An agricultural institute watches open-field apple orchards for pests and disease. Its scouts walk the rows and miss early signs. It needs a wheeled scouting robot that drives along grassed rows, stops, and holds a pest detector to leaves and fruit at whatever angle shows them best. The detector's colour camera and ultraviolet fluorescence spectrometer are given.

The robot works among dew, dust and low branches. An attendant in the row must be able to stop it from either side and from a distance. The programme funds hydrogen drive, so the energy comes from a fuel cell and battery hybrid; the station fills at 300 bar. Institute staff do the repairs, so any driven axis of the detector's support must come off and open with hand tools.

| Item | Target or limit |
|---|---|
| Volume | 5 a year |
| Length, height (parked) | 2.0 m, 1.9 m at most |
| Width, wheels straight | 1.3 m at most |
| Mass | 400 kg at most |
| Turn on the spot | within a 2.5 m circle |
| Speed on level grass | 5 km/h or more |
| Slope, soft grass | 10°, continuous |
| Uneven ground | all wheels carry with one 150 mm above the rest |
| Ground clearance | 280 mm over the middle 500 mm; 100 mm elsewhere |
| Detector's lenses | up to 1.9 m above ground |
| Detector's reach | 0.8 m out from its base |
| Payload | 3 kg beyond the detector |
| Supply | 48 V, 600 W mean, 4 h between fills |
| Protection | IP44 |
| Tool interface | ISO 9409-1-50-4-M6 |
| Satellite antenna | 5/8-11 thread |
| Cost | €90,000 each; €10,000 special tooling in all |

---

**1. What the orchard asks of each wheel**

At the 400 kg limit each of four wheels stands on 400 × 9.81 / 4 = 981 N. I allow three times that, 2.9 kN, for ruts. A 10° slope takes 3,924 × sin 10° = 681 N, and soft grass about a tenth of the weight, 386 N. On 400 mm tyres that is 1,067 N × 0.2 m / 4 = 53 N m a wheel.

**2. Turning without tearing the grass**

- *Fixed wheels, skidding round.* With a 1,340 mm wheelbase and 0.5 friction, the scrub resists with 0.5 × 3,924 × 0.67 = 1,310 N m. Four drives of 65 N m on a 1,040 mm track give 1,300 N × 0.52 m = 676 N m. Only their peak torque would turn it, and the tyres would tear the grass.
- *Two steered wheels.* At 50° of lock the outer front wheel still runs on a circle of 2 × 1,340 / sin 50° = 3.5 m.
- *Four steered wheels.* At 52° all roll round one centre. The rear corner boxes sweep the widest circle, 2.1 m. I choose this.

Each steering axis passes through the middle of its tyre, so turning at rest only twists the contact patch: on hard ground, with 0.7 friction, about 0.7 × 981 × 0.041 m = 28 N m.

**3. Four wheels down on a ridge**

A rigid frame would stand on three wheels. Springs keep contact, but one degree of sway moves a lens 1.4 m above the pivots by 24 mm. I use two rockers without springs, tied by a differential bar behind the deck, so the body takes the mean of their angles. A 150 mm ridge tilts one rocker 6.4°, which is 3.2° against the body. Rubber buffers stop it at 5°.

- **Beam:** 60 × 60 × 2.5 box tube, S355. At the pivot, with all its holes, 981 N × 670 mm gives 95 MPa, or 285 MPa in ruts.
- **Cross axle:** S355, 40 mm with 35 mm journals. The wheels stand 135 mm outboard of the journal's shoulder: 1,962 N × 135 mm / 4,209 mm³ = 63 MPa, tripled 189 MPa.
- **Differential:** a 260 kg body with its centre 150 mm off the pivots loads the bar's pin with 260 × 9.81 × 0.15 / 0.805 = 475 N. I allow 1.5 kN.

**4. A drive that leaves the middle clear**

A motor in line with the axle would reach to 186 mm from the centre line and leave a 370 mm lane. A right-angle gearbox turns it along the robot and up by 25°, rearward at the front wheels and forward at the rear ones. The lane is then 650 mm wide with the wheels straight, and no narrower when the robot turns on the spot, as all four drives swing outward. Rear drives that pointed rearward would swing inward there and leave about 420 mm.

In curves the inner drives do swing inward. The far corner of their guards lies 186 mm inboard of the steering axis and 250 mm along from it. The controller therefore caps this swing at 20°: 186 × cos 20° + 250 × sin 20° = 260 mm, which leaves a lane of 2 × (520 − 260) = 520 mm. That rules out curves tighter than 670 / tan 20° + 520 = 2,360 mm at the robot's middle, where it turns on the spot instead. To turn the wheels across, the controller swings every drive outward. The lowest point is the drive guard, at 130 mm.

The wheel hangs on a bent 10 mm S355 leg under a 42CrMo4 king pin. Peak drive torque pulls 130 / 0.2 = 650 N at the ground, which is 650 × 0.425 = 276 N m at the leg's top. Five M8 screws of class 10.9 hold that joint; it should open at an estimated 680 N m, still to be tested.

**5. Holding the detector**

A fixed mast with lenses at 1.9 m breaks the parked height, and a telescopic one cannot reach 0.8 m out. I use a folding six-axis arm of 425 and 440 mm links. Bought arms usually have joints that are exchanged whole, so I build the joints in two sizes on one plan, three of each. That also makes batches of 15 a year of each turned part in the joints.

| Axis | Needs | Motor and gear give | Limit |
|---|---|---|---|
| Wheel | 53 N m | 1.9 × 40 × 0.86 = 65 | 130 peak |
| Steering | 28 N m | 0.95 × 100 × 0.75 = 71 | 140 peak |
| Base | 150 × sin 10° = 26 N m on a slope, and acceleration | 2.6 × 100 × 0.7 = 182 | reducer 151 mean, 233 peak |
| Shoulder | 150 N m, estimated | 182 | reducer 151 mean, 233 peak |
| Elbow | 70 N m, estimated | 182 | reducer 151 mean, 233 peak |
| Wrist 1 to 3 | 21 N m, estimated | 0.45 × 100 × 0.7 = 31 | reducer 34 mean, 57 peak |

At full stretch, with the head pointing straight out, the 5 kg head and its 3 kg payload act about 1.1 m from the shoulder: 8 × 9.81 × 1.1 = 86 N m. The rest is the arm's own weight. Crossed roller bearings take the tilting: 740 N m in the large joints, 290 N m in the small.

**6. Hydrogen beside electronics**

Two 51.2 V, 20 Ah batteries hold 2.05 kWh, 3.4 h at 600 W, which is too little. A 4.3 l cylinder at 300 bar holds about 90 g of hydrogen, or 1.35 kWh at 45 % efficiency. Together they give 5.7 h from full batteries. The hydrogen alone gives 1.35 / 0.6 = 2.25 h, so the batteries must also be recharged at the socket with each fill, up to 2 h at 20 A. Whether the institute can allow that is still to be asked; if not, 4 h need a cylinder of about 7.7 l and a larger hood.

The 1 kW cell has its own bay at the tail, behind a sealed bulkhead. It draws through side vents and blows out of the rear panel. The cylinder lies on the deck under a vented hood, and two chimneys air the bay's ceiling into it. Hydrogen sensors sit near both high points.

**7. Shapes that need little tooling**

- **Frame:** sawn S235 box tube and laser-cut sheet, welded.
- **Panels:** 2 mm 5052 sheet, flat at the sides and with R60 rolled corners at both ends. Moulded panels would spend the tooling money on five sets a year.
- **Hood:** ASA, vacuum formed over one tool, with tapered walls so that it releases.
- **Cowl, sensor nose, joint caps, lamp housings:** printed or sintered.
- **Joint housings:** A356, sand cast from two patterns, with 2 mm of stock where bores are milled.
- **Corner housings:** 6061, milled; ten of each hand a year do not repay a pattern.
- **Bought:** motors, wheel and steering gearboxes, strain wave gears, bearings, seals, tyres, batteries, fuel cell, cylinder, computers and sensors.

**8. Cables through turning joints**

Steering turns only ±90°, so the wheel's cable passes down the hollow king pin without slip rings. Above the pin's grommet it has no jacket, and its loose cores take the twist. One harness runs through every hollow arm joint from board to board, with a slack loop and a plug at each.

**Order of assembly**

1. Weld and coat the frame; set its rivet nuts. Weld the rockers, then bore both bush seats in one pass.
2. Bolt the finished corners to the rockers; slide the rockers onto the cross axle.
3. Lift in the batteries from below; slide in the loaded trays.
4. Fit front and side panels, bands and arm foot, then the deck with cylinder and hood.
5. Fit handrail, rear panel and differential. The antenna mast's window faces sideways: facing rearward it would lie under the stay's set screw, and only the stay's ring would steady the mast.
6. Build the joints on the bench and stack the arm from the foot out. Plug in each joint before its cap goes on.

**Service**

- Each battery comes down on its own hatch.
- Radial screws release each arm joint; three screws open its cap.
- The rocker bushes are greased from below.

**Check against the brief**

| Target | Verdict |
|---|---|
| Volume | met; no process needs more than five sets |
| Length, height | met: 1.75 m, 1.69 m |
| Width | met: 1.16 m |
| Mass | estimated 300 to 340 kg; to be weighed |
| Turning circle | met: 2.1 m |
| Speed | met: 75 rpm gives 1.57 m/s, 5.7 km/h |
| Slope | met: 65 against 53 N m |
| 150 mm ridge | met: 3.2° of 5° |
| Clearance | met: 320 mm under the belly's sensor, 130 mm at the guards; with their swing capped at 20°, the drives leave a lane of at least 520 mm |
| Lens height | met: 2.17 m at the lower lens |
| Reach, payload | reach met: 1.2 m to the lenses; torque with 3 kg to be tested |
| Supply | 48 V met; 600 W mean and 5.7 h from full batteries to be tested; 4 h missed if only hydrogen is filled |
| IP44 | to be tested |
| Low branches | not shown; to be tried in the rows, with guards where arm, mast or handrail catch |
| Stopping | met from either side: two buttons a side, one on the deck; the radio stop's hand transmitter isn't in the model yet, and its range is to be tested |
| Repair by hand tools | to be tested |
| Tool flange, antenna thread | met: four M6 on a 50 mm circle, 31.5 mm pilot; 5/8-11 stud |
| Cost | not costed; folded panels, one hood tool, two casting patterns and repeated joints serve it |

Trade-off I accept:

- With wheels turned across, the robot can grow to 1.54 m wide.

Open until release:

- At full stretch the shoulder uses all of its reducer's mean rating, so the arm is drawn in for rough ground. As the 150 N m is estimated, the arm must be weighed; above 151 N m it needs lighter links or a larger reducer.
- The corners are not sized for a crash at full speed. The blow must be worked out, then legs and king pins strengthened or a bumper added.

One need is missed outright, and I don't accept it: the safety scanner looks ahead only, with no contact edges, and one attendant can't watch the sides and rear of a machine this heavy. Before release, more scanners must cover these too and stop the drives, though twigs and tall grass will then halt the robot more often. Still to be worked out are places where rockers and turning wheels don't block their view, and the fields that they watch. The model doesn't have these scanners yet.

design.py (build123d, millimetres) builds the pieces and their assembly, and ends with product, the parts list, where each made piece names the folder of its shop programs. Part 1 of 5:

FILE: design.py
"""Orchard scouting robot: four steered wheels on two rockers, a fuel cell hybrid body, and a six-axis arm with a pest detector."""

from functools import cache
from math import cos, radians, sin, sqrt
from types import SimpleNamespace

from build123d import *

# The nose points to -y; the robot's left side is +x.

# ---- Running gear
TRACK, WHEELBASE = 1040, 1340
TYRE_D, TYRE_W = 400, 115
AXLE_Z = TYRE_D / 2
RIM_R, RIM_LIP_R, RIM_HALF, RIM_T = 101.5, 116, 41, 2  # 3.25-8 split rim
WHEEL_PCD, RIM_PCD, HUB_SPIGOT = 100, 150, 50
TREAD_BLOCKS = 30
RIM_DISH, VALVE_HOLE = ((RIM_R - 11, RIM_T / 2), (RIM_R - RIM_T / 2 - 0.5, 18)), 9
STEER_RANGE, STEER_RATIO, WHEEL_RATIO = 90, 100, 40  # the joint's own range; the controller lets a drive swing inward by 20 only

# ---- One corner: x outboard from its steering axis, y rearward, z from the ground
BOX_W, BOX_FRONT, BOX_REAR, BOX_Z0, BOX_Z1, BOX_R, LID_T = 120, -65, 210, 435, 551, 8, 4
POCKET_X0, POCKET_X1, POCKET_END, POCKET_Z, POCKET_R = -44, 50, 11, 464, 15
WELL_Y, WELL_Z, DRAIN_Y = 60, 448, 175  # the pocket is deeper under the motor, and drains there
SLEW_BORE, SLEW_OD, SLEW_W, SLEW_SHOULDER, SLEW_NECK, SLEW_SINK = 60, 90, 13, 82, 74, 1  # crossed roller bearing RB6013
SLEW_Z, KING_NUT = BOX_Z0 + SLEW_SINK, (80, 11, 73)  # DIN 981 KM12: outside, height, face
RETAINER_D, RETAINER_T, RETAINER_PCD, PRESSER_GAP = 118, 8.5, 102, 0.2  # a presser bears on its bearing's outer ring and stays clear of the housing
KING_COLLAR, KING_SHAFT, KING_BORE, KING_TOP, KING_PCD, KING_DOWEL_PCD, KING_STEP = 70, 30, 18, 525, 48, 56, 64
KING_GLAND, KING_GLAND_Z, KING_GLAND_H, KING_SQUEEZE, KING_MOUTH, KING_LANE = 24, 456, 8, 0.9, 6, 4  # a grommet seals the wheel's cable in the king pin
KING_KEY = (8, 7, 40, 492)  # DIN 6885: width, height, length, middle
STEER_GEAR, STEER_GEAR_H, STEER_GEAR_PITCH, STEER_GEAR_SINK, STEER_NECK, STEER_INPUT_Z = 80, 54, 66, 4, 62, 33
ENCODER_PCD, ENCODER_H = 48, 7
LEG_T, LEG_W, LEG_TOP, LEG_X, LEG_NOSE, LEG_R, LEG_SLOT = 10, 130, 425, -78, 45, 20, 13
LEG_IN, LEG_BORE = LEG_X - LEG_T, 56
SLOT_END, SLOT_GUARD_W, SLOT_GUARD_T = 10, 19, 2  # a strip shuts the cable's slot toward the tyre
DUCT_W, DUCT_D, DUCT_Z0, DUCT_Z1, DUCT_T = 70, 36, 305, 385, 4
DRIVE_SLANT, DRIVE_GEAR, DRIVE_GEAR_L, DRIVE_NECK, DRIVE_PCD = 25, 100, 96, 95, 110
HUB_BORE, HUB_OD, HUB_W, CARRIER_L, CARRIER_FLANGE = 30, 62, 48, 61, 14
AXLE_SEAL, AXLE_SHAFT, AXLE_END, AXLE_FLANGE_D, AXLE_FLANGE_T = 40, 25, -173, 122, 10
AXLE_KEY = (8, 7, 50, -118)  # DIN 6885
GUARD_T = 2
GUARD_OUTLINE = [(-72, -66), (100, -66), (250, 58), (216, 128), (-72, 30)]  # y and z from the axle
STEER_MOTOR = SimpleNamespace(flange=60, pilot=50, pcd=70, shaft=14, shaft_l=30, key=5, hub=28, length=120, screw=5)  # 60 mm servo flange
WHEEL_MOTOR = SimpleNamespace(flange=80, pilot=70, pcd=90, shaft=19, shaft_l=35, key=6, hub=36, length=150, screw=6)  # 80 mm servo flange
MOTOR_FLANGE_T, HUB_SCREW_Z = 8, 12
FINE_PITCH, RELIEF_DEPTH, RELIEF_W, HUB_SEAL, AXLE_TAP = 1.5, 1.1, 3.15, 55, 22  # lock nuts, seals and end screws
KING_PITCH, KING_RELIEF_DEPTH, KING_RELIEF_W, KING_SEAL, KING_SEAL_W = 2, 1.5, 4, 85, 7

# ---- Rockers and their differential
PIVOT_Z, BEAM, BEAM_WALL, ROCK_RANGE = 505, 60, 2.5, 5
BEAM_X = (TRACK - BOX_W - BEAM) / 2
SHOE_H, SHOE_WALL, SHOE_END, SHOE_REAR = 130, 3, 6, 155
BEAM_Y0, BEAM_Y1 = -WHEELBASE / 2 + SHOE_REAR, WHEELBASE / 2 + BOX_FRONT
SHOE_BOLT_Y, SHOE_BOLT_Z, SHOE_DOWEL_Y, SHOE_CABLE = (-25, 125), 35, (10, 98), (60, 27)
DOUBLER_W, DOUBLER_T = 32, 8  # carries a pair of the shoe's bolts into its top and bottom walls
CHEEK_L, CHEEK_TOP, CHEEK_T = 260, 60, 6
CROSS_AXLE_D, JOURNAL_D, BUSH_OD, BUSH_L, BUSH_FLANGE, SLEEVE_OD, SLEEVE_L = 40, 35, 39, 24, 2, 47.8, 80
SLEEVE_X, SLEEVE_HOLE, HANGER_T = BEAM_X - CHEEK_T / 2, 48, 6
JOURNAL_X0, JOURNAL_X1 = SLEEVE_X - SLEEVE_L / 2 - BUSH_FLANGE - 0.1, SLEEVE_X + SLEEVE_L / 2 + BUSH_FLANGE + 0.1
BUSH_FLANGE_D, PIVOT_CAP_T, PIVOT_SEAL_W = 47, 9, 5  # a face seal runs on each bush's flange
NIPPLE_HOLE = 12  # the room between the bushes is greased from below
STOP_X, BUFFER_D, BUFFER_H, TAB_T, TAB_W = 338, 40, 12, 8, 80
LOOM_X, LOOM_Y, FLOOR_PORT, TRAY_PORT = 270, 170, 32, 40  # where the corners' cables leave the floor
WHEEL_CABLE, STEER_CABLE, LOOM_PITCH, BATTERY_CABLE, SONAR_CABLE, SONAR_LANE = 9, 7, 9, 14, 3, 10
LINK_Y, LINK_Z0, LINK_D, LINK_TAP, BAR_Z, BAR_H, BAR_T, BAR_PIN, PIN_BORE = 805, 595, 20, 26, 1008, 40, 20, 20, 12.5
BALL_D, BALL_W, ROD_END_L, LUG_T = 22, 16, 30, 15  # DIN ISO 12240-4 rod end, M12
BAR_Y = LINK_Y - BALL_W / 2 - BAR_T

# ---- Body
BODY_W, BODY_L, BODY_Y, BODY_R, SKIN = 720, 1600, -30, 60, 2
BODY_Z, BAND_Z0, BAND_Z1, DECK_Z, DECK_T, SEAM = 527, 885, 940, 990, 3, 2
BAND_Z = (BAND_Z0 + BAND_Z1) / 2
EDGE_BREAK = 0.3  # on the cut edges that a hand meets
FRAME_X, FRAME_L, FRAME_TOP = BODY_W / 2 - SKIN, BODY_L - 2 * BODY_R, DECK_Z - DECK_T
FLOOR_T, SILL, RAIL, POST, TUBE_WALL = 1.5, 40, 30, 60, 2
SILL_Z = BODY_Z + FLOOR_T + SILL / 2
POST_Z0, POST_Z1, POST_PITCH, POST_COLUMN = SILL_Z + SILL / 2, FRAME_TOP - RAIL, 690, 16
PANEL_SCREW_Z, SILL_SCREW_Y, SKIRT_SCREW_Y, SKIRT_SCREW_Z = (590, 705, 860), 345, (60, 660), FRAME_TOP - RAIL / 2
CROSS_Y, BEARER_Y = (-750, -390, 390, 690), (-755, -575, -385, 390, 695)
BELLY_Z, BELLY_W, BELLY_T, NOSE_W, NOSE_REACH, NOSE_SWEEP = 340, 450, 2, 320, 750, 130
NOSE_SLOT, SCANNER_D, SCANNER_H, SCANNER_Y = (98, 458, 24, 80), 96, 52, -778
HATCH, HATCH_OPENING, HATCH_HOLES = (438, 280), (400, 256), (420, 200)  # each battery comes out downward on its hatch
WINDOW, WINDOW_Z, WINDOW_RIM, WINDOW_T, PANE_T, PANE_LAP = (520, 200), 758, 29, 12, 4, 11
WINDOW_CHAMFERS, REBATE_RIM, REBATE_DEPTH = (4, 3), WINDOW_RIM - PANE_LAP - 1.5, PANE_T + 0.5
LAMP, LAMP_Z, LAMP_RIM, LAMP_T, LAMP_CHAMFER, LAMP_CUPS = (400, 64), 581, 11, 8, 2, 8
VENT_Y, VENT_L, VENT_Z, VENT_PITCH, VENT_COUNT = 515, 220, 625, 34, 6
FILTER, SEAM_FOAM = (228, 200, 8), 3
SKIRT_PLAY = 2  # the deck's skirt clears the welded frame by this, and is shimmed at its screws
# A bulkhead shuts the fuel cell's bay off from the electronics. The cell draws through the side vents and blows out of the tail
BULKHEAD_Y, BULKHEAD_T, BULKHEAD_GAP, BAY_SENSOR_Z, TRANSIT_Z, TRANSIT_PITCH = CROSS_Y[2], 1, 3, 938, 890, 14
TRANSIT = {"right lamp": 3, "stop loop out": 4, "camera": 4, "data": 4, "enable": 4, "power": 7, "sensor": 3, "stop loop in": 4, "left lamp": 3, "antenna": 4}  # its cables, from right to left
EXHAUST, EXHAUST_RIM, EXHAUST_SLOT, EXHAUST_PITCH, EXHAUST_GAP, EXHAUST_FOAM, PURGE_AT = (400, 200), 14, 8, 15, 9, 12, (-120, 850)
FUEL_CELL = (440, 230, 240)
FUEL_CELL_Y = BODY_Y + BODY_L / 2 - SKIN - EXHAUST_GAP - FUEL_CELL[1] / 2
STATUS_X, STATUS_Y, STATUS_H, STATUS_T = 170, 635, 38, 8
STOP_BUTTON_Y, PANEL_HOLE = 520, 22.5  # IEC 60947-5-1 mounting hole
FAN, FAN_PITCH, FAN_GAP, FANS_AT = 120, 105, 1.2, ((-600, 700), (280, 800))  # intake and exhaust of the electronics bay, in the right side
SWITCH_AT, SOCKET_AT = (100, 800), (100, 690)
BATTERY, BATTERY_Y, BATTERY_HOLES, BATTERY_PORT, BATTERY_LOOP_Z = (340, 250, 150), 190, (370, 180), (120, 40), 355
TRAY_W, TRAY_T, TRAY_GAP, TRAY_TAIL, TRAY_SCREW_X, TRAY_SCREW_Y = 620, 3, 3, 70, 280, 10
TRAY_Z = POST_Z0 + TRAY_T
PLATFORM_BOARD, PLATFORM_AT, PLATFORM_LIFT, PCB_T = (140, 90), (65, -490), 10, 1.6
PLATFORM_HOLES = [(x, y) for x in (-65, 65) for y in (-40, 40)] + [(0, -24), (0, 24)]
PLATFORM_PLUGS = [(x, y) for y in (-36, 36) for x in range(-48, 49, 16)]
EAR, EAR_T = 14, 3

# Bought units on the trays: size, places, sockets, grams
UNITS = {
    "Navigation computer": ((230, 170, 80), [(-170, -640)], 11, 3500, "fanless navigation computer 24 V 65 W, Ethernet, USB and CAN"),
    "Image computer": ((130, 130, 70), [(60, -660)], 5, 1500, "image computer 24 V 60 W, Ethernet and CAN"),
    "Satellite receiver": ((100, 80, 35), [(230, -680)], 3, 350, "RTK satellite receiver 24 V 3 W"),
    "Router": ((110, 90, 35), [(230, -540)], 5, 400, "Ethernet switch and LTE router 24 V 8 W"),
    "Inertial sensor": ((45, 45, 22), [(-90, -430)], 1, 60, "inertial sensor 24 V 1 W, CAN"),
    "Auxiliary block": ((200, 50, 35), [(-170, -500)], 9, 300, "fused distribution block 24 V 30 A"),
    "Servo drive": ((140, 110, 50), [(215, -280), (215, 280), (-215, -280), (-215, 280)], 6, 900, "two-channel servo drive 48 V, 20 A rated and 50 A peak a channel, with safe torque off and safe brake outputs, CANopen"),
    "Auxiliary converter": ((160, 100, 45), [(0, -280)], 2, 900, "DC-DC converter 48 V to 24 V 500 W"),
    "Drive block": ((200, 60, 40), [(0, -180)], 9, 500, "fused distribution block 48 V 200 A"),
    "Contactor": ((80, 60, 70), [(-58, -105), (58, -105)], 4, 450, "DC contactor 48 V 200 A, 24 V coil, with mirror contact"),
    "Precharge relay": ((60, 40, 35), [(225, -90)], 3, 90, "precharge relay 48 V with 22 ohm resistor, 24 V coil"),
    "Brake chopper": ((100, 110, 45), [(-230, -60)], 1, 600, "brake chopper 60 V with resistor, 3 kW for 1 s"),
    "Distribution block": ((120, 60, 40), [(0, -20)], 5, 350, "distribution block 48 V 200 A with one fused way"),
    "Main fuse": ((140, 50, 35), [(0, 70)], 6, 300, "fuse block 80 V with a return stud: main 150 A, batteries 2 x 80 A, charging 2 x 30 A"),
    "Safety relay": ((270, 70, 90), [(0, 160)], 13, 700, "two-channel safety relay 24 V 6 W with output expansion and contactor monitoring"),
    "Radio stop": ((90, 60, 35), [(235, 50)], 4, 250, "radio stop and remote control receiver 24 V 2 W, antenna socket and CAN"),
    "Charge converter": ((160, 130, 60), [(0, 280)], 2, 1800, "fuel cell DC-DC charger 48 V 1000 W"),
    "Fuel cell": (FUEL_CELL, [(0, FUEL_CELL_Y)], 6, 9500, "air-cooled PEM fuel cell pack 1000 W with fans, purge valve and controller"),
}
SOCKET_PITCH, SOCKET_H = 20, 10

# ---- On the deck
COWL_H, COWL_WALL, COWL_OUTLINE = 62, 3, [(110, -689), (172, -520), (172, -370)]
SNOUT_H, SNOUT_OUTLINE = 52, [(66, -810), (110, -690)]
FLANK_SCREW_Z, COWL_FLANK, SNOUT_FLANK = 38, (0.15, 0.6), (0.5,)  # screw heads on the slanted flanks: their height, and how far along
LIDAR_Y, LIDAR_D, DEPTH_CAMERA = -745, 85, (90, 25, 25)
HOOD_Y, HOOD_BASE, HOOD_WAIST, HOOD_TOP, HOOD_R, HOOD_WALL, HOOD_FLANGE = 555, (550, 280), (540, 270, 95), (440, 180, 195), 30, 2.8, 13
CYLINDER_D, CYLINDER_L, CYLINDER_X, CYLINDER_Z, SADDLE_X, SADDLE_T, SADDLE_SCREW = 140, 400, -35, 80, (-140, 70), 20, 88
HOSE_X, DECK_PORT, NECK_D, NECK_L, NECK_T, NECK_SCREW = 210, 34, 32, 12.4, 12, 24
HOSE_D, VALVE_LEAD, VALVE_W, VALVE_L, CHIMNEYS = 8, (9, 3), 44, 54, [(-225, 465), (-225, 645)]  # the bay under the deck airs up into the hood
RELIEF_X, RELIEF_PIPE, RELIEF_HOLE, RELIEF_RISE = 196, 8, 14, 10  # the thermal relief blows straight up through the hood's roof
FILLER_Z, FILLER_HOLE, FILLER_REACH, HOOD_VENT, HOOD_VENT_Z, HOOD_VENT_PITCH = 68, 40, 118, 30, 165, 130  # in the hood's back
HANDRAIL_D, HANDRAIL_WALL, HANDRAIL_X, HANDRAIL_Y, HANDRAIL_H, HANDRAIL_R = 25, 2, 300, 738, 150, 50
MAST_AT, MAST_D, MAST_H, MAST_WINDOW, OUTRIGGER_T, STAY_Z, STAY_T = (420, 738), 50, 136, (24, 60, 70), 6, 1073, 10
CONSOLE, CONSOLE_AT = (190, 120, 14), (-10, 270)
DECK_DEVICES = DECK_STOP, DECK_KEY, DECK_PUCK, DECK_BUZZER, DECK_SNIFFER = (170, 250), (125, 190), (135, -55), (196, 90), (130, 466)
TAIL_POST, TAIL_POST_Y = (70, 15), BEARER_Y[-1] + RAIL / 2

# ---- Arm
ARM_Y, SHOULDER_Z, UPPER_ARM, FOREARM, ARM_RISE, ARM_RATIO = -480, 1165, 425, 440, 29, 100
FOOT_D, FOOT_FLANGE_D, FOOT_FLANGE_T, FOOT_PCD, ARM_PLATE = 140, 180, 12, 160, (200, 8)
UPPER_TUBE_D, FORE_TUBE_D, ARM_TUBE_WALL, CONE_L, LAP = 90, 75, 3, 50, 24
TOOL_L, TOOL_PCD, TOOL_PILOT = 48, 50, 31.5  # ISO 9409-1-50-4-M6
# Two sizes of joint module. z runs from the housing's mouth to its cap
LARGE = SimpleNamespace(
    name="Large", d=128, branch_d=120, branch_z=68, branch_x=78, top=148, crown=20, slant=24, gap=7,
    seat=116, room=114, socket=110, socket_l=15, radial=5, radial_l=14, socket_angles=(30, 90, 150, 210, 270, 330), mouth_z=30,
    gear_d=110, gear_l=25, gear_set=22, spline=10, gear_pcd=100, gear_screw=4, gear_screw_l=18, cup_d=82, out_t=9, out_pcd=48, out_screw=6, out_screw_l=20, out_pilot=30, out_hub=60,
    roller=100, roller_name="RA10008", presser_pcd=122, presser_screws=12, sleeve_pcd=92, sleeve_screw=4, sleeve_screw_l=30, sleeve_grip=22,
    plate=8, recess=84, web=37, pot_d=100, stator_d=85, stator_z=(40, 68), rotor_d=52, rotor_seat=40, pot_end=72, lid_end=83,
    bearing=(25, 37, 7), bearing_name="6805", shaft_bore=19, tube_d=16, brake_d=60, brake_h=14, brake_pcd=70,
    post_pcd=92, posts=(25, 25), board_d=100, plug=(6, 37), peg=3, motor_plug=36, sensor_plug=(-33, 12), lead=(38, 7), harness=6, loop=(-19, 124, 134, 42, 56, 104))
SMALL = SimpleNamespace(
    name="Small", d=88, branch_d=84, branch_z=46, branch_x=54, top=105, crown=14, slant=16, gap=7,
    seat=76, room=76, socket=76, socket_l=11, radial=4, radial_l=12, socket_angles=(45, 135, 225, 315), mouth_z=23.5,
    gear_d=70, gear_l=19, gear_set=14, spline=6, gear_pcd=63, gear_screw=3, gear_screw_l=12, cup_d=51, out_t=6, out_pcd=34, out_screw=4, out_screw_l=16, out_pilot=22, out_hub=41,
    roller=60, roller_name="RA6008", presser_pcd=82, presser_screws=8, sleeve_pcd=48, sleeve_screw=3, sleeve_screw_l=10, sleeve_grip=6,
    plate=6, recess=56, web=28, pot_d=64, stator_d=50, stator_z=(31, 45), rotor_d=30, rotor_seat=24, pot_end=48, lid_end=58,
    bearing=(20, 32, 7), bearing_name="6804", shaft_bore=16.5, tube_d=14, brake_d=50, brake_h=14, brake_pcd=57,
    post_pcd=57, posts=(25, 12), board_d=66, plug=(1, 24.5), peg=-0.7, motor_plug=22, sensor_plug=(-22, 12), lead=(24.5, 10), harness=4, loop=(-14, 92, 98, 31, 35, 70))
MOUTH_ANGLES, POST_ANGLES, CAP_WALL, CAST_STOCK, ELBOW_POST = (80, 130, 230, 280), (60, 180, 300), 2.5, 2, 100
GEAR_SCREWS, CAP_GAP, CAP_FOAM = 12, 1.5, 2.2
ROLLER_W, ROLLER_SHOULDER, PRESSER_T = 8, 2.5, 3  # the joints' crossed roller bearings are 8 x 8 in section
READ_HEAD_H, MOTOR_RING_H, OUTPUT_RING_H, SENSOR_H, SENSOR_GAP = 2, 1.5, 4.5, 0.9, 1  # both encoders of a joint
SLIP, SPIGOT_PLAY = 0.04, 0.08  # play in an H7 seat: of journals and pilots, and of the arm's wide spigots

# ---- Detector head: x out of the tool flange, z up
HEAD_X0, HEAD_X1, HEAD_Z0, HEAD_Z1, HEAD_D, NOTCH_X, NOTCH_Z = 6, 296, -60, 215, 130, 128, 42
HEAD_T, HEAD_FLOOR_T = 2, 3
HEAD_SWITCH, HEAD_SWITCH_Z = (80, 60, 50), 130
ADAPTER_L, ADAPTER_W, ADAPTER_R, ADAPTER_WALL, ADAPTER_ROOM, ADAPTER_HOLE = 80, 76, 8, 12, 62, 24
HEAD_POSTS = [(20, 201), (20, 56), (142, -46), (240, -46), (240, 201)]
OPTICS_Z, OPTICS_PLATE, OPTICS_GAP, LENS_PITCH, LENS_HOLE = 78, (116, 240, 5), 25, 90, 40
OPTICS_WINDOW, UV_BOARD, UV_HOLES, UV_LIFT, UV_PLUG = (66, 186), (80, 190), (70, 180), 5, (27, 0)
OPTICS_X = HEAD_X1 - HEAD_T - OPTICS_GAP

# ---- ISO metric coarse threads
PITCH = {3: 0.5, 4: 0.7, 5: 0.8, 6: 1, 8: 1.25, 10: 1.5, 12: 1.75}
CLEARANCE = {3: 3.4, 4: 4.5, 5: 5.5, 6: 6.6, 8: 9, 10: 11, 12: 13.5}
KEY_SIZE = {3: 2.5, 4: 3, 5: 4, 6: 5, 8: 6, 10: 8, 12: 10}
HEAD_SIZE = {3: 5.5, 4: 7, 5: 8.5, 6: 10, 8: 13, 10: 16, 12: 18}

RIVET_NUT = {4: (6, 11), 5: (7, 13), 6: (9, 14)}  # hole and length; the thread begins 4 below the head

UP, DOWN, LEFT, RIGHT, FORE, AFT = (0, 0, 1), (0, 0, -1), (1, 0, 0), (-1, 0, 0), (0, -1, 0), (0, 1, 0)
STAND, HANG = (Align.CENTER, Align.CENTER, Align.MIN), (Align.CENTER, Align.CENTER, Align.MAX)


# ================================================================ Places
def spot(at, out=UP, x=None):
    """A place whose z points out of the work."""
    return Location(Plane(at, x_dir=x, z_dir=out))


def polar(r, angle):
    return r * cos(radians(angle)), r * sin(radians(angle))


def evenly(count, start=0):
    return [start + 360 * k / count for k in range(count)]


def ring(pcd, angles, z=0, out=UP):
    return [spot((*polar(pcd / 2, a), z), out) for a in angles]


def radial(d, angles, z):
    return [spot((*polar(d / 2, a), z), (*polar(1, a), 0)) for a in angles]


def grid(dx, dy, z=0, out=UP):
    return [spot((i * dx / 2, j * dy / 2, z), out) for i in (1, -1) for j in (1, -1)]


def on(frames, places):
    """The places as they lie on each frame."""
    return [f * p for f in listed(frames) for p in listed(places)]


def within(frame, places):
    """The places in the coordinates of the piece that stands at frame."""
    return on(frame.inverse(), places)


def sunk(places, depth):
    return on(places, Pos(0, 0, -depth))


def flipped(places, depth):
    """The same holes from the far side of a wall."""
    return on(places, spot((0, 0, -depth), DOWN))


def listed(things):
    return list(things) if isinstance(things, (list, tuple)) else [things]


def mirrored(place):
    p = Plane(place)
    return spot(*[(-v.X, v.Y, v.Z) for v in (p.origin, p.z_dir, p.x_dir)])


def sides(places):
    """Places on the left side, then the same on the right."""
    return listed(places) + [mirrored(p) for p in listed(places)]


def corners(places):
    """Front left, rear left, front right, rear right."""
    return sides(on([Pos(TRACK / 2, y * WHEELBASE / 2, 0) for y in (-1, 1)], places))


def drive_corners(places):
    """The same for the wheel drives: the front ones point rearward, the rear ones forward. The rear left one is built like the front right one."""
    front, rear = [Pos(TRACK / 2, y * WHEELBASE / 2, 0) for y in (-1, 1)]
    return sides(on(front, places) + on(rear * Rot(0, 0, 180), [mirrored(p) for p in listed(places)]))


# Corner
BOX_MIDDLE, BOX_L = (BOX_FRONT + BOX_REAR) / 2, BOX_REAR - BOX_FRONT
LID_SCREWS = [spot((x, y, BOX_Z1)) for x in (-51, 52) for y in (BOX_FRONT + 8, BOX_REAR - 8)]
SHOE_BOLTS = [spot((-BOX_W / 2, y, PIVOT_Z + k * SHOE_BOLT_Z), RIGHT) for y in SHOE_BOLT_Y for k in (1, -1)]
SHOE_DOWELS = [spot((-BOX_W / 2, y, PIVOT_Z), RIGHT) for y in SHOE_DOWEL_Y]
SHOE_PORTS = [spot((-BOX_W / 2, SHOE_CABLE[0], PIVOT_Z + k * SHOE_CABLE[1]), RIGHT) for k in (1, -1)]
SHOE_AT = spot((-(BOX_W + BEAM) / 2, (BOX_FRONT + SHOE_REAR) / 2, PIVOT_Z), AFT, LEFT)
DOUBLERS = [spot((-BOX_W / 2 - SHOE_WALL, y, PIVOT_Z), RIGHT, UP) for y in SHOE_BOLT_Y]
SHOE_L = SHOE_REAR - BOX_FRONT - 2 * SHOE_END
RETAINER_ANGLES, DRAIN = evenly(8, 22.5), spot((0, DRAIN_Y, BOX_Z0), DOWN)
RETAINER_SCREWS = ring(RETAINER_PCD, RETAINER_ANGLES, BOX_Z0, DOWN)
KING_SCREWS, KING_DOWELS = ring(KING_PCD, [k * KING_STEP for k in range(-2, 3)], LEG_TOP, DOWN), ring(KING_DOWEL_PCD, (1.5 * KING_STEP, -1.5 * KING_STEP), LEG_TOP, DOWN)
STEER_GEAR_AT = spot((0, 0, POCKET_Z), UP, AFT)
STEER_GEAR_SCREWS = grid(STEER_GEAR_PITCH, STEER_GEAR_PITCH)
STEER_MOTOR_SEAT = spot((STEER_NECK, 0, STEER_INPUT_Z), RIGHT, UP)
ENCODER_SCREWS = ring(ENCODER_PCD, (90, 270), STEER_GEAR_H)
DRIVE_AT = spot((LEG_IN, 0, AXLE_Z), LEFT, (0, *polar(1, DRIVE_SLANT)))
WHEEL_MOTOR_SEAT = spot((DRIVE_NECK, 0, -DRIVE_GEAR_L / 2), RIGHT, AFT)
DRIVE_BOLTS = ring(DRIVE_PCD, evenly(4, 45), -DRIVE_GEAR_L, DOWN)
DRIVE_ANGLES = evenly(4, 45 + DRIVE_SLANT) + evenly(4, 45 - DRIVE_SLANT)  # leg and carrier serve either side
WHEEL_AT = spot((0, 0, AXLE_Z), LEFT, UP)
CARRIER_SCREWS = ring(DRIVE_PCD, (0, 180), LEG_IN, DOWN)
GUARD_AT = spot((LEG_IN - DRIVE_GEAR_L - GUARD_T, 0, AXLE_Z), LEFT, AFT)

# Frame and panels
CENTRE = Pos(0, BODY_Y, 0)
ENDS = [CENTRE, CENTRE * Rot(0, 0, 180)]
POST_YS = [BODY_Y + k * POST_PITCH for k in (-1, 0, 1)]
side_screws = lambda ys, zs: [spot((BODY_W / 2, y, z), LEFT) for y in ys for z in zs]
WING_SCREWS = sides(side_screws([-POST_PITCH - POST_COLUMN], PANEL_SCREW_Z))
POST_SCREWS, SILL_SCREWS = side_screws([POST_COLUMN - POST_PITCH, -POST_COLUMN, POST_PITCH - POST_COLUMN], PANEL_SCREW_Z), side_screws([-SILL_SCREW_Y, SILL_SCREW_Y], [SILL_Z])
SIDE_SCREWS = POST_SCREWS + SILL_SCREWS
BAND_SCREWS = sides(side_screws([-POST_COLUMN], [BAND_Z]))
SKIRT_SCREWS = sides(side_screws([-y for y in SKIRT_SCREW_Y], [SKIRT_SCREW_Z]))
STATUS_SCREWS = [spot((BODY_W / 2, POST_COLUMN - POST_PITCH, BAND_Z), LEFT), spot((STATUS_X + 15, -BODY_L / 2, BAND_Z), FORE)]
STATUS_AT = Pos(BODY_W / 2 - BODY_R, BODY_R - BODY_L / 2, BAND_Z)
STATUS_PORT = spot((STATUS_X + 45, -BODY_L / 2, BAND_Z), FORE)
STOP_BUTTONS = sides(side_screws([-STOP_BUTTON_Y], [BAND_Z]))
face_at = lambda x, z: spot((x, -BODY_L / 2, z), FORE, LEFT)
WINDOW_AT, LAMP_AT, BAND_CAMERA = face_at(0, WINDOW_Z), face_at(0, LAMP_Z), face_at(0, BAND_Z)
DISPLAY_SCREWS = grid(300, WINDOW[1] - 18, out=DOWN)
WINDOW_SCREWS = ring(WINDOW[0] - 18, (0, 180), out=DOWN)
LAMP_SCREWS = grid(300, LAMP[1] - LAMP_RIM, out=DOWN)
flank_at = lambda y, z: spot((-BODY_W / 2, y, z), RIGHT, FORE)
FANS, MAIN_SWITCH, CHARGE_SOCKET = [flank_at(*p) for p in FANS_AT], flank_at(*SWITCH_AT), flank_at(*SOCKET_AT)
EXHAUST_AT, PURGE_OUTLET = face_at(0, TRAY_Z + FUEL_CELL[2] / 2), face_at(*PURGE_AT)
bulkhead_at = lambda z: spot((0, BULKHEAD_Y + BULKHEAD_T / 2, z), AFT, LEFT)
BAY_SENSOR, TRANSIT_AT, TRANSIT_HOLE = bulkhead_at(BAY_SENSOR_Z), bulkhead_at(TRANSIT_Z), (TRANSIT_PITCH * (len(TRANSIT) + 1), 24)
TRANSIT_X = {name: (k - (len(TRANSIT) - 1) / 2) * TRANSIT_PITCH for k, name in enumerate(TRANSIT)}
FAN_SCREWS = grid(FAN_PITCH, FAN_PITCH)
SCANNER_AT, SCANNER_SCREWS = spot((0, SCANNER_Y, BODY_Z)), [spot((k * 25, -18, 0)) for k in (1, -1)]
SCANNER_PORT = (0, -4)
SONAR_AT, SONAR_SCREWS, SONAR_H = spot((0, BODY_Y - NOSE_REACH + 30, BELLY_Z), DOWN, LEFT), [spot((k * 28, 0, 0)) for k in (1, -1)], 18
BATTERIES = [Pos(0, k * BATTERY_Y, BELLY_Z) for k in (-1, 1)]
BATTERY_SCREWS, HATCH_SCREWS = grid(*BATTERY_HOLES), grid(*HATCH_HOLES, out=DOWN) + ring(HATCH_HOLES[0], (0, 180), out=DOWN)
LOOM_PORTS, BATTERY_PORTS = [Pos(i * LOOM_X, k * LOOM_Y, 0) for i in (1, -1) for k in (-1, 1)], [Pos(-k * BATTERY_PORT[0], k * BATTERY_PORT[1], 0) for k in (-1, 1)]
TRAYS = {"Front tray": CROSS_Y[0:2], "Middle tray": CROSS_Y[1:3], "Rear tray": CROSS_Y[2:4]}
tray_screws = lambda name: [spot((k * TRAY_SCREW_X, y, TRAY_Z)) for k in (1, -1) for y in (TRAYS[name][0] + TRAY_SCREW_Y, TRAYS[name][1] - TRAY_SCREW_Y)]
unit_places = lambda name: [Pos(x, y, TRAY_Z) for x, y in UNITS[name][1]]
PLATFORM_POSTS = on(Pos(*PLATFORM_AT, TRAY_Z), [Pos(*p) for p in PLATFORM_HOLES])


def unit_ears(name):
    width, depth, _ = UNITS[name][0]
    return grid(width + EAR, depth - 30) if depth > 120 else ring(width + EAR, (0, 180))


def unit_screws(name):
    return on(unit_places(name), unit_ears(name))


def unit_socket(name, k):
    (_, depth, height), _, count, *_ = UNITS[name]
    return (k - (count - 1) / 2) * SOCKET_PITCH, 11 - depth / 2, height + SOCKET_H


def tray_units(tray):
    return [name for name in UNITS if TRAYS[tray][0] < UNITS[name][1][0][1] < TRAYS[tray][1]]


# Deck
deck = lambda x, y: spot((x, y, DECK_Z))
COWL_SCREWS = sides([deck(150, -425), deck(100, -635)])
SNOUT_SCREWS = sides(deck(80, -712))


def flank_screws(half_outline, shares):
    a, b = [Vector(*p, DECK_Z + FLANK_SCREW_Z) for p in half_outline[:2]]
    return sides([spot(a + (b - a) * share, (b - a).cross(Vector(UP)), UP) for share in shares])


COWL_FLANK_SCREWS, SNOUT_FLANK_SCREWS = flank_screws(COWL_OUTLINE, COWL_FLANK), flank_screws(SNOUT_OUTLINE, SNOUT_FLANK)
LIDAR_AT = spot((0, LIDAR_Y, DECK_Z + SNOUT_H))
LIDAR_SCREWS, LIDAR_PORT = ring(60, (0, 180)), (0, 25)
CAMERA_AT = spot((0, SNOUT_OUTLINE[0][1] + COWL_WALL, DECK_Z + 20), FORE, LEFT)
CONSOLE_SCREWS = ring(150, (0, 180))
SADDLE_SCREWS = [spot((0, k * SADDLE_SCREW, 0)) for k in (1, -1)]
NECK_AT, NECK_SCREWS = deck(CYLINDER_X + (CYLINDER_L + NECK_L) / 2, HOOD_Y), ring(2 * NECK_SCREW, (90, 270))
HOOD_SCREWS = grid(HOOD_BASE[0] + HOOD_FLANGE, 180)
HANDRAIL_FEET = sides(deck(HANDRAIL_X, HANDRAIL_Y))
OUTRIGGER_SCREWS, OUTRIGGER_PORT = [deck(316, 590), deck(316, 660)], deck(316, 625)
DECK_PORTS, HOSE_PORT = [deck(0, LIDAR_Y + LIDAR_PORT[1]), *[deck(*p) for p in CHIMNEYS]], deck(HOSE_X, HOOD_Y)
VALVE_X = CYLINDER_X + CYLINDER_L / 2 + NECK_L


def hood_back(x, z):
    """A place on the hood's back wall or on the slope above it, from the middle of its base."""
    rows = [Vector(x, HOOD_BASE[1] / 2, 0), *[Vector(x, depth / 2, height) for _, depth, height in (HOOD_WAIST, HOOD_TOP)]]
    a, b = rows[:2] if z < HOOD_WAIST[2] else rows[1:]
    return spot(a + (b - a) * ((z - a.Z) / (b.Z - a.Z)), (b - a).cross(Vector(LEFT)), b - a)


HOOD_VENTS, FILLER = [hood_back(k * HOOD_VENT_PITCH, HOOD_VENT_Z) for k in (-1, 0, 1)], hood_back(VALVE_X + VALVE_L / 2, FILLER_Z)
RELIEF_PORT = Pos(RELIEF_X, 0, HOOD_TOP[2])
CYLINDER_SCREWS = on([deck(x, HOOD_Y) for x in SADDLE_X], SADDLE_SCREWS)
TAIL_PIN_AT = spot((0, TAIL_POST_Y + TAIL_POST[1], BAR_Z), AFT)
FOOT_AT = Pos(0, ARM_Y, FRAME_TOP)
FOOT_SCREWS = ring(FOOT_PCD, evenly(4, 45))

# Arm: the frame of each housing, and the socket that takes its output
offset_of = lambda j: j.branch_z + j.gap + j.branch_x
RISE = Vector(0, *polar(1, ARM_RISE))
SHOULDER = Vector(-offset_of(LARGE), ARM_Y, SHOULDER_Z)
ELBOW = SHOULDER + RISE * UPPER_ARM
ELBOW_END = ELBOW + Vector(offset_of(LARGE), 0, 0)
WRIST_1 = ELBOW_END + Vector(0, -FOREARM, 0)
WRIST_2 = WRIST_1 + Vector(-offset_of(SMALL), 0, 0)
WRIST_3 = WRIST_2 + Vector(0, 0, offset_of(SMALL))
housing_at = lambda j, centre, axis, branch: spot(Vector(centre) - Vector(axis) * j.branch_z, axis, branch)
HOUSINGS = {
    "Large": [housing_at(LARGE, (0, ARM_Y, SHOULDER_Z), UP, RIGHT), housing_at(LARGE, SHOULDER, RIGHT, RISE), housing_at(LARGE, ELBOW, RIGHT, -RISE)],
    "Small": [housing_at(SMALL, WRIST_1, LEFT, AFT), housing_at(SMALL, WRIST_2, DOWN, LEFT), housing_at(SMALL, WRIST_3, RIGHT, DOWN)]}
ELBOW_AT = housing_at(LARGE, ELBOW_END, AFT, RIGHT)
socket_of = lambda j: spot((j.branch_x, 0, j.branch_z), LEFT, UP)
FOOT_H = SHOULDER_Z - LARGE.branch_z - LARGE.gap - FRAME_TOP
TOOL_AT = spot(WRIST_3 + Vector(SMALL.branch_z + SMALL.gap, 0, 0), RIGHT, UP)
SOCKETS = {
    "Large": [FOOT_AT * Pos(0, 0, FOOT_H), HOUSINGS["Large"][0] * socket_of(LARGE), ELBOW_AT * socket_of(LARGE)],
    "Small": [HOUSINGS["Small"][1] * socket_of(SMALL), HOUSINGS["Small"][2] * socket_of(SMALL), TOOL_AT]}
outputs = lambda j: on(SOCKETS[j.name], Pos(0, 0, j.gap))
UPPER_ENDS, WRIST_END = on(HOUSINGS["Large"][1:], socket_of(LARGE)), HOUSINGS["Small"][0] * socket_of(SMALL)
UPPER_TUBE_L = UPPER_ARM - 2 * (LARGE.branch_x + CONE_L)
WRIST_CONE_L = 16
FORE_TUBE_L = FOREARM - LARGE.branch_z - CONE_L - SMALL.branch_x - WRIST_CONE_L
ROOT_AT = ELBOW_AT * spot((0, 0, 0), DOWN, LEFT)
socket_screws = lambda j, d=None: radial(d or j.branch_d, j.socket_angles, -j.socket_l / 2)
mouth_screws = lambda j, d=None: radial(d or j.d, MOUTH_ANGLES, j.mouth_z)
lap_screws = lambda d, z: radial(d, evenly(4, 45), z + LAP / 2)
gear_screws = lambda j, z: ring(j.gear_pcd, evenly(GEAR_SCREWS), z, DOWN)
out_screws = lambda j, z: ring(j.out_pcd, evenly(GEAR_SCREWS), z, DOWN)
sleeve_screws = lambda j, z: ring(j.sleeve_pcd, evenly(6, 15), z, DOWN)
presser_screws = lambda j, z: ring(j.presser_pcd, evenly(j.presser_screws), z, DOWN)
cup_z = lambda j: j.gear_l - j.gear_set
spline_z = lambda j: j.gear_l - j.spline
posts = lambda j, z: ring(j.post_pcd, POST_ANGLES, z)
plate_screws = lambda j, z: ring(j.post_pcd, (30, 150, 210, 330), z)
brake_screws = lambda j, z: ring(j.brake_pcd, (90, 270), z)
board_z = lambda j: j.lid_end + j.posts[0]
post_top = lambda j: board_z(j) + PCB_T + j.posts[1]
rear_bearing_z = lambda j: j.lid_end - 3 - j.bearing[2]
brake_top = lambda j: j.lid_end + j.brake_h
shaft_end = lambda j: brake_top(j) + READ_HEAD_H + 0.5 + MOTOR_RING_H
output_ring_z = lambda j: board_z(j) - SENSOR_H - SENSOR_GAP - OUTPUT_RING_H
output_ring_d = lambda j: j.tube_d + 12
ring_screw = lambda j: radial(output_ring_d(j), [150], output_ring_z(j) + OUTPUT_RING_H / 2)
ROLLER_Z0, ROLLER_Z1 = -PRESSER_GAP, ROLLER_W - PRESSER_GAP
CAP_SEAT_T, BOARD_FLAT, PEG_HOLE = 4, 7, 3  # each harness socket snaps into the board with a peg

# Head
HEAD_AT = Pos(WRIST_3 + Vector(SMALL.branch_z + SMALL.gap + TOOL_L, 0, 0))
FLANGE_FACE = spot((0, 0, 0), LEFT, UP)
TOOL_SCREWS, TOOL_DOWEL = ring(TOOL_PCD, evenly(4, 45)), ring(TOOL_PCD, [0])
ADAPTER_SCREWS = on(Pos(46, 0, NOTCH_Z), grid(44, 44))
ADAPTER_PORT = 44
HEAD_SWITCH_AT, HEAD_SWITCH_SCREWS = spot((HEAD_X0 + HEAD_T, 0, HEAD_SWITCH_Z), LEFT, UP), ring(60, (0, 180))
OPTICS_AT = spot((OPTICS_X, 0, OPTICS_Z), LEFT, AFT)
OPTICS_POSTS, LENSES = grid(100, 220), ring(LENS_PITCH, (90, 270))
LENS_SCREWS, UV_POSTS, UV_PORT = ring(56, (0, 180)), grid(*UV_HOLES) + ring(UV_HOLES[0], (0, 180)), (48, 0)
head_posts = lambda y, out: [spot((x, y, z), out) for x, z in HEAD_POSTS]


# ================================================================ Features
def outline(points, plane=Plane.XY, soften=fillet):
    """A sketch through (x, y) or (x, y, size); a size rounds or chamfers that corner."""
    with BuildSketch(plane) as sketch:
        Polygon(*[p[:2] for p in points], align=None)
        for x, y, size in [p for p in points if len(p) == 3]:
            soften(sketch.vertices().sort_by_distance((x, y, 0))[0], size)
    return sketch.sketch


def turned(points, mode=Mode.ADD):
    """Revolves (r, z) or (r, z, chamfer) about z."""
    revolve(outline(points, Plane.XZ, chamfer), Axis.Z, mode=mode)


def strip(points, thickness, radius, plane=Plane.XY):
    """The section of a bent sheet, along its middle line; a point's third number is its own inside radius."""
    line, radii = [Vector(p[:2]) for p in points], [p[2] if len(p) == 3 else radius for p in points]
    ways = [(b - a).normalized() for a, b in zip(line, line[1:])]
    left, right = [], []
    for p, r, a, b in zip(line, radii, [ways[0], *ways], [*ways, ways[-1]]):
        mitre = Vector(-a.Y - b.Y, a.X + b.X) * (thickness / 2 / (1 + a.dot(b)))
        turn = a.cross(b).Z
        for side, q, inside in ((left, p + mitre, turn > 0), (right, p - mitre, turn < 0)):
            side.append((q.X, q.Y, r if inside else r + thickness) if abs(turn) > 1e-6 else (q.X, q.Y))
    return outline(left + right[::-1], plane)


def flange(start, end, height, thickness):
    """Folds a flange up from the edge of a plate that lies left of it."""
    along = Vector(end) - Vector(start)
    plane = Plane(start, x_dir=(along.Y, -along.X, 0), z_dir=-along)
    section = strip([(-1, thickness / 2), (1.5 * thickness, thickness / 2), (1.5 * thickness, height)], thickness, thickness, plane)
    extrude(section, along.length, dir=along.normalized())


def break_edges(part, thickness, size, both=False):
    """Chamfers the cut edges of a bent sheet: round its outside, which faces -y, or on both faces. Round holes are covered, and stay as cut; size 0 leaves the blank."""
    broad = [f for f in part.faces() if f.area > thickness * f.outer_wire().length / 2]
    edges = [e for f in broad if both or f.normal_at().dot(f.center() - Vector(0, BODY_L / 2)) > 0 for e in f.edges()]
    if size:
        chamfer([e for e in edges if edges.count(e) == 1 and not e.is_closed and e.length > 1.5 * thickness], size)


def slab(points, height, z=0, mode=Mode.ADD):
    extrude(outline(points, Plane.XY.offset(z)), height, dir=UP, mode=mode)


def block(width, depth, radius, height, at=(0, 0, 0), mode=Mode.ADD):
    """A block with rounded corners; at half its depth the radius makes it a slot."""
    with BuildSketch(at if isinstance(at, Location) else Pos(at)) as sketch:
        if 2 * radius < min(width, depth):
            RectangleRounded(width, depth, radius)
        else:
            SlotOverall(max(width, depth), min(width, depth), rotation=0 if width > depth else 90)
    extrude(sketch.sketch, height, mode=mode)


def boss(places, d, height):
    with Locations(*listed(places)):
        Cylinder(d / 2, height, align=STAND)


def drill(places, d, depth):
    with Locations(*listed(places)):
        Cylinder(d / 2, depth, align=HANG, mode=Mode.SUBTRACT)


def clear(places, size, depth):
    drill(places, CLEARANCE[size], depth)


def tap(places, size, depth):
    """A blind thread; its core is drilled two pitches deeper."""
    drill(places, size, depth)
    drill(places, round(size - PITCH[size] + 0.01, 1), depth + 2 * PITCH[size])


def nut_hole(places, size, depth):
    """For a rivet nut."""
    drill(places, RIVET_NUT[size][0], depth)


def countersink(places, size, depth):
    """For ISO 10642 heads."""
    clear(places, size, depth)
    with Locations(*listed(places)):
        Cone(size / 2, 1.12 * size, 0.62 * size, align=HANG, mode=Mode.SUBTRACT)


def keyway(key, shaft):
    width, height, length, middle = key
    block(length, width, width / 2, height, key_seat(key, shaft), Mode.SUBTRACT)


def key_seat(key, shaft):
    return spot((shaft / 2 - key[1] / 2 - 0.5, 0, key[3]), LEFT, UP)


def box_tube(width, height, wall, length):
    block(width, height, 2 * wall, length, (0, 0, -length / 2))
    block(width - 2 * wall, height - 2 * wall, wall, length, (0, 0, -length / 2), Mode.SUBTRACT)


def both_sides(points):
    """An outline from its left half."""
    return points + [(-x, *rest) for x, *rest in points[::-1]]


# ================================================================ Frame
SILL_AT = spot((FRAME_X - SILL / 2, BODY_Y, SILL_Z), AFT, LEFT)
RAIL_AT = spot((FRAME_X - RAIL / 2, BODY_Y, FRAME_TOP - RAIL / 2), AFT, LEFT)
POST_AT = Pos(FRAME_X - RAIL / 2, 0, (POST_Z0 + POST_Z1) / 2)
FLOOR_AT, BELLY_AT = Pos(0, BODY_Y, BODY_Z), Pos(0, BODY_Y, BELLY_Z)
BELLY_SIDE_Y, BELLY_FLAT = NOSE_REACH - NOSE_SWEEP, BELLY_W / 2 - 2 * BELLY_T


def make_sill():
    with BuildPart() as part:
        box_tube(SILL, SILL, TUBE_WALL, FRAME_L)
        nut_hole([spot((SILL / 2, 0, k * SILL_SCREW_Y), LEFT) for k in (1, -1)], 4, TUBE_WALL)
    return part.part


def make_cross_tube():
    with BuildPart() as part:
        box_tube(SILL, SILL, TUBE_WALL, 2 * (FRAME_X - SILL))
        nut_hole([spot((SILL / 2, j * TRAY_SCREW_Y, k * TRAY_SCREW_X), LEFT) for j in (1, -1) for k in (1, -1)], 4, TUBE_WALL)
    return part.part


def make_post():
    with BuildPart() as part:
        box_tube(RAIL, POST, TUBE_WALL, POST_Z1 - POST_Z0)
        nut_hole(within(POST_AT, sunk(side_screws([-POST_COLUMN, POST_COLUMN], [*PANEL_SCREW_Z, BAND_Z]), SKIN)), 4, TUBE_WALL)
    return part.part


def make_top_rail():
    with BuildPart() as part:
        box_tube(RAIL, RAIL, TUBE_WALL, FRAME_L)
        nut_hole([spot((RAIL / 2, 0, k * y), LEFT) for y in SKIRT_SCREW_Y for k in (1, -1)], 4, TUBE_WALL)
    return part.part


def make_deck_bearer():
    with BuildPart() as part:
        box_tube(RAIL, RAIL, TUBE_WALL, 2 * (FRAME_X - RAIL))
    return part.part


BULKHEAD_AT = bulkhead_at((POST_Z0 + POST_Z1) / 2)


def make_bulkhead():
    """Welded to a cross tube and the bearer above it."""
    with BuildPart() as part:
        block(2 * (FRAME_X - BULKHEAD_GAP), POST_Z1 - POST_Z0, 2, -BULKHEAD_T)
        drill(within(BULKHEAD_AT, BAY_SENSOR), PANEL_HOLE, BULKHEAD_T)
        block(*TRANSIT_HOLE, TRANSIT_HOLE[1], -BULKHEAD_T, within(BULKHEAD_AT, TRANSIT_AT)[0], Mode.SUBTRACT)
    return part.part


def make_rail_block():
    """Carries a foot of the handrail from the last bearer."""
    with BuildPart() as part:
        Box(RAIL, RAIL, HANDRAIL_Y - TAIL_POST_Y + 18, align=STAND)
        clear(spot((RAIL / 2, 0, HANDRAIL_Y - TAIL_POST_Y), LEFT), 8, RAIL)
    return part.part


def make_arm_plate():
    with BuildPart() as part:
        block(ARM_PLATE[0], BEARER_Y[2] - BEARER_Y[1] - RAIL, 3, -ARM_PLATE[1])
        drill(Location(), 50, ARM_PLATE[1])
        drill(FOOT_SCREWS, 8, ARM_PLATE[1])
    return part.part


def make_tail_post():
    width, thickness = TAIL_POST
    with BuildPart() as part:
        slab([(POST_Z1 - BAR_Z, -width / 2, 3), (22, -width / 2, 20), (22, width / 2, 20), (POST_Z1 - BAR_Z, width / 2, 3)], thickness, -thickness)
        drill(Location(), 12, thickness)
    return part.part


def make_floor(edge=EDGE_BREAK):
    with BuildPart() as part:
        block(2 * FRAME_X - 1, BODY_L - 2 * SKIN - 1, BODY_R - SKIN, FLOOR_T)
        if edge:
            chamfer(part.faces().sort_by(Axis.Z)[0].edges(), edge)
        top = Pos(0, -BODY_Y, FLOOR_T)
        drill(on(top, LOOM_PORTS + BATTERY_PORTS), FLOOR_PORT, FLOOR_T)
        scanner = within(FLOOR_AT, SCANNER_AT * Pos(0, 0, FLOOR_T))
        clear(on(scanner, SCANNER_SCREWS), 4, FLOOR_T)
        drill(on(scanner, Pos(*SCANNER_PORT)), 14, FLOOR_T)
    return part.part


def axle_notch(at, depth):
    """Takes the cross axle from above."""
    block(CROSS_AXLE_D + 0.4, 100, CROSS_AXLE_D, depth, at * Pos(0, 50 - CROSS_AXLE_D / 2 - 0.2), Mode.SUBTRACT)


def make_belly():
    half = [(NOSE_W / 2 - BELLY_T, -NOSE_REACH + BELLY_T, 3), (BELLY_FLAT, -BELLY_SIDE_Y)]
    with BuildPart() as part:
        slab(both_sides(half + [(x, -y, *r) for x, y, *r in half[::-1]]), BELLY_T)
        for k in (1, -1):
            flange((k * BELLY_FLAT, -k * BELLY_SIDE_Y), (k * BELLY_FLAT, k * BELLY_SIDE_Y), BODY_Z - BELLY_Z, BELLY_T)
        axle_notch(spot((-BELLY_W, -BODY_Y, PIVOT_Z - BELLY_Z), LEFT, AFT), 2 * BELLY_W)
        for hatch in within(BELLY_AT, BATTERIES):
            block(*HATCH_OPENING, 8, BELLY_T, hatch, Mode.SUBTRACT)
            nut_hole(on(hatch, HATCH_SCREWS), 6, BELLY_T)
        sonar = within(BELLY_AT, SONAR_AT)
        nut_hole(on(sonar, SONAR_SCREWS), 4, BELLY_T)
        drill(sonar, 12, BELLY_T)
    return part.part


def make_battery_hatch():
    with BuildPart() as part:
        block(*HATCH, 12, -BELLY_T)
        clear(BATTERY_SCREWS + flipped(HATCH_SCREWS, 0), 6, BELLY_T)
    return part.part

def nose_wall():
    """Wraps the belly's tapered end; its origin is the middle of its lower front edge."""
    inner, end = Vector(NOSE_W / 2 - BELLY_T, BELLY_T), Vector(BELLY_FLAT, NOSE_SWEEP)
    along = (end - inner).normalized()
    out = Vector(along.Y, -along.X) * (BELLY_T / 2)
    knee = inner + out + along * ((BELLY_T / 2 - (inner + out).Y) / along.Y)
    tip = end + out - along * 0.3
    extrude(strip(both_sides([(knee.X, knee.Y), (tip.X, tip.Y)][::-1]), BELLY_T, BELLY_T), BODY_Z - BELLY_Z, dir=UP)
    x, z, width, height = NOSE_SLOT
    for k in (1, -1):
        block(width, height, width / 2, -BELLY_T, spot((k * x, 0, z - BELLY_Z), FORE, LEFT), Mode.SUBTRACT)


def make_nose_plate(edge=EDGE_BREAK):
    with BuildPart() as part:
        nose_wall()
        block(SCANNER_D + 12, 2 * SCANNER_H + 8, 12, -BELLY_T, spot((0, 0, BODY_Z - BELLY_Z), FORE, LEFT), Mode.SUBTRACT)
        break_edges(part, BELLY_T, edge)
    return part.part


def make_tail_plate(edge=EDGE_BREAK):
    with BuildPart() as part:
        nose_wall()
        break_edges(part, BELLY_T, edge)
    return part.part


def make_axle_hanger():
    top = BODY_Z - PIVOT_Z
    with BuildPart() as part:
        slab(both_sides([(30, -42, 15), (90, top - 12, 6), (90, top)]), HANGER_T, -HANGER_T / 2)
        axle_notch(Pos(0, 0, -HANGER_T / 2), HANGER_T)
    return part.part


def make_cross_axle():
    r, j = CROSS_AXLE_D / 2, (JOURNAL_D - SLIP) / 2
    with BuildPart() as part:
        turned([(0, -JOURNAL_X1), (j, -JOURNAL_X1, 1), (j, -JOURNAL_X0), (r, -JOURNAL_X0, 0.5), (r, JOURNAL_X0, 0.5), (j, JOURNAL_X0), (j, JOURNAL_X1, 1), (0, JOURNAL_X1)])
        tap([spot((0, 0, JOURNAL_X1)), spot((0, 0, -JOURNAL_X1), DOWN)], 10, AXLE_TAP)
    return part.part


# ================================================================ Rockers and differential
BEAM_AT = spot((BEAM_X, (BEAM_Y0 + BEAM_Y1) / 2, PIVOT_Z), AFT, LEFT)
PIVOT_AT = spot((0, 0, PIVOT_Z), LEFT, UP)
NIPPLE_AT, NIPPLE_PLUG = spot((BEAM_X, 0, PIVOT_Z - SLEEVE_OD / 2), DOWN, LEFT), Pos(BEAM_X, 0, PIVOT_Z + BEAM / 2)
STOP_Y = (BODY_Z - PIVOT_Z + (BEAM / 2 - BUFFER_H) * cos(radians(ROCK_RANGE))) / sin(radians(ROCK_RANGE)) - BUFFER_D / 2  # here a buffer meets the floor under the sill at the end of the travel
BUFFERS = sides([spot((STOP_X, k * STOP_Y, PIVOT_Z - BEAM / 2), UP, LEFT) for k in (-1, 1)])
BEAM_PORTS = sides([spot((BEAM_X - BEAM / 2, k * LOOM_Y, PIVOT_Z), RIGHT) for k in (-1, 1)])
LINK_L = BAR_Z - LINK_Z0 - 2 * ROD_END_L


def make_rocker_beam():
    with BuildPart() as part:
        box_tube(BEAM, BEAM, BEAM_WALL, BEAM_Y1 - BEAM_Y0)
        drill(within(BEAM_AT, PIVOT_AT * Pos(0, 0, BEAM_X + BEAM / 2)), SLEEVE_HOLE, BEAM)
        drill(within(BEAM_AT, BEAM_PORTS[:2]), 25, BEAM_WALL)
        drill(within(BEAM_AT, NIPPLE_PLUG), NIPPLE_HOLE, BEAM)  # through both walls, since the beam serves either side
    return part.part


def make_shoe():
    with BuildPart() as part:
        box_tube(BEAM, SHOE_H, SHOE_WALL, SHOE_L)
        inside = lambda places, lift=SHOE_WALL: within(SHOE_AT, sunk(places, -lift))
        clear(inside(SHOE_BOLTS), 10, SHOE_WALL)
        drill(inside(SHOE_DOWELS), 8.1, SHOE_WALL)
        drill(inside(SHOE_PORTS), 25, SHOE_WALL)
        drill(inside(SHOE_BOLTS, BEAM), 20, SHOE_WALL)  # the key reaches the bolts through these
    return part.part


def make_shoe_doubler():
    with BuildPart() as part:
        block(SHOE_H - 4 * SHOE_WALL, DOUBLER_W, 2, DOUBLER_T)
        clear(ring(2 * SHOE_BOLT_Z, (0, 180), DOUBLER_T), 10, DOUBLER_T)
    return part.part


def make_shoe_cap():
    with BuildPart() as part:
        block(BEAM, SHOE_H, 2 * SHOE_WALL, SHOE_END)
    return part.part


def make_shoe_neck():
    with BuildPart() as part:
        block(BEAM, SHOE_H, 2 * SHOE_WALL, SHOE_END)
        drill(Pos(0, 0, SHOE_END), 44, SHOE_END)
    return part.part
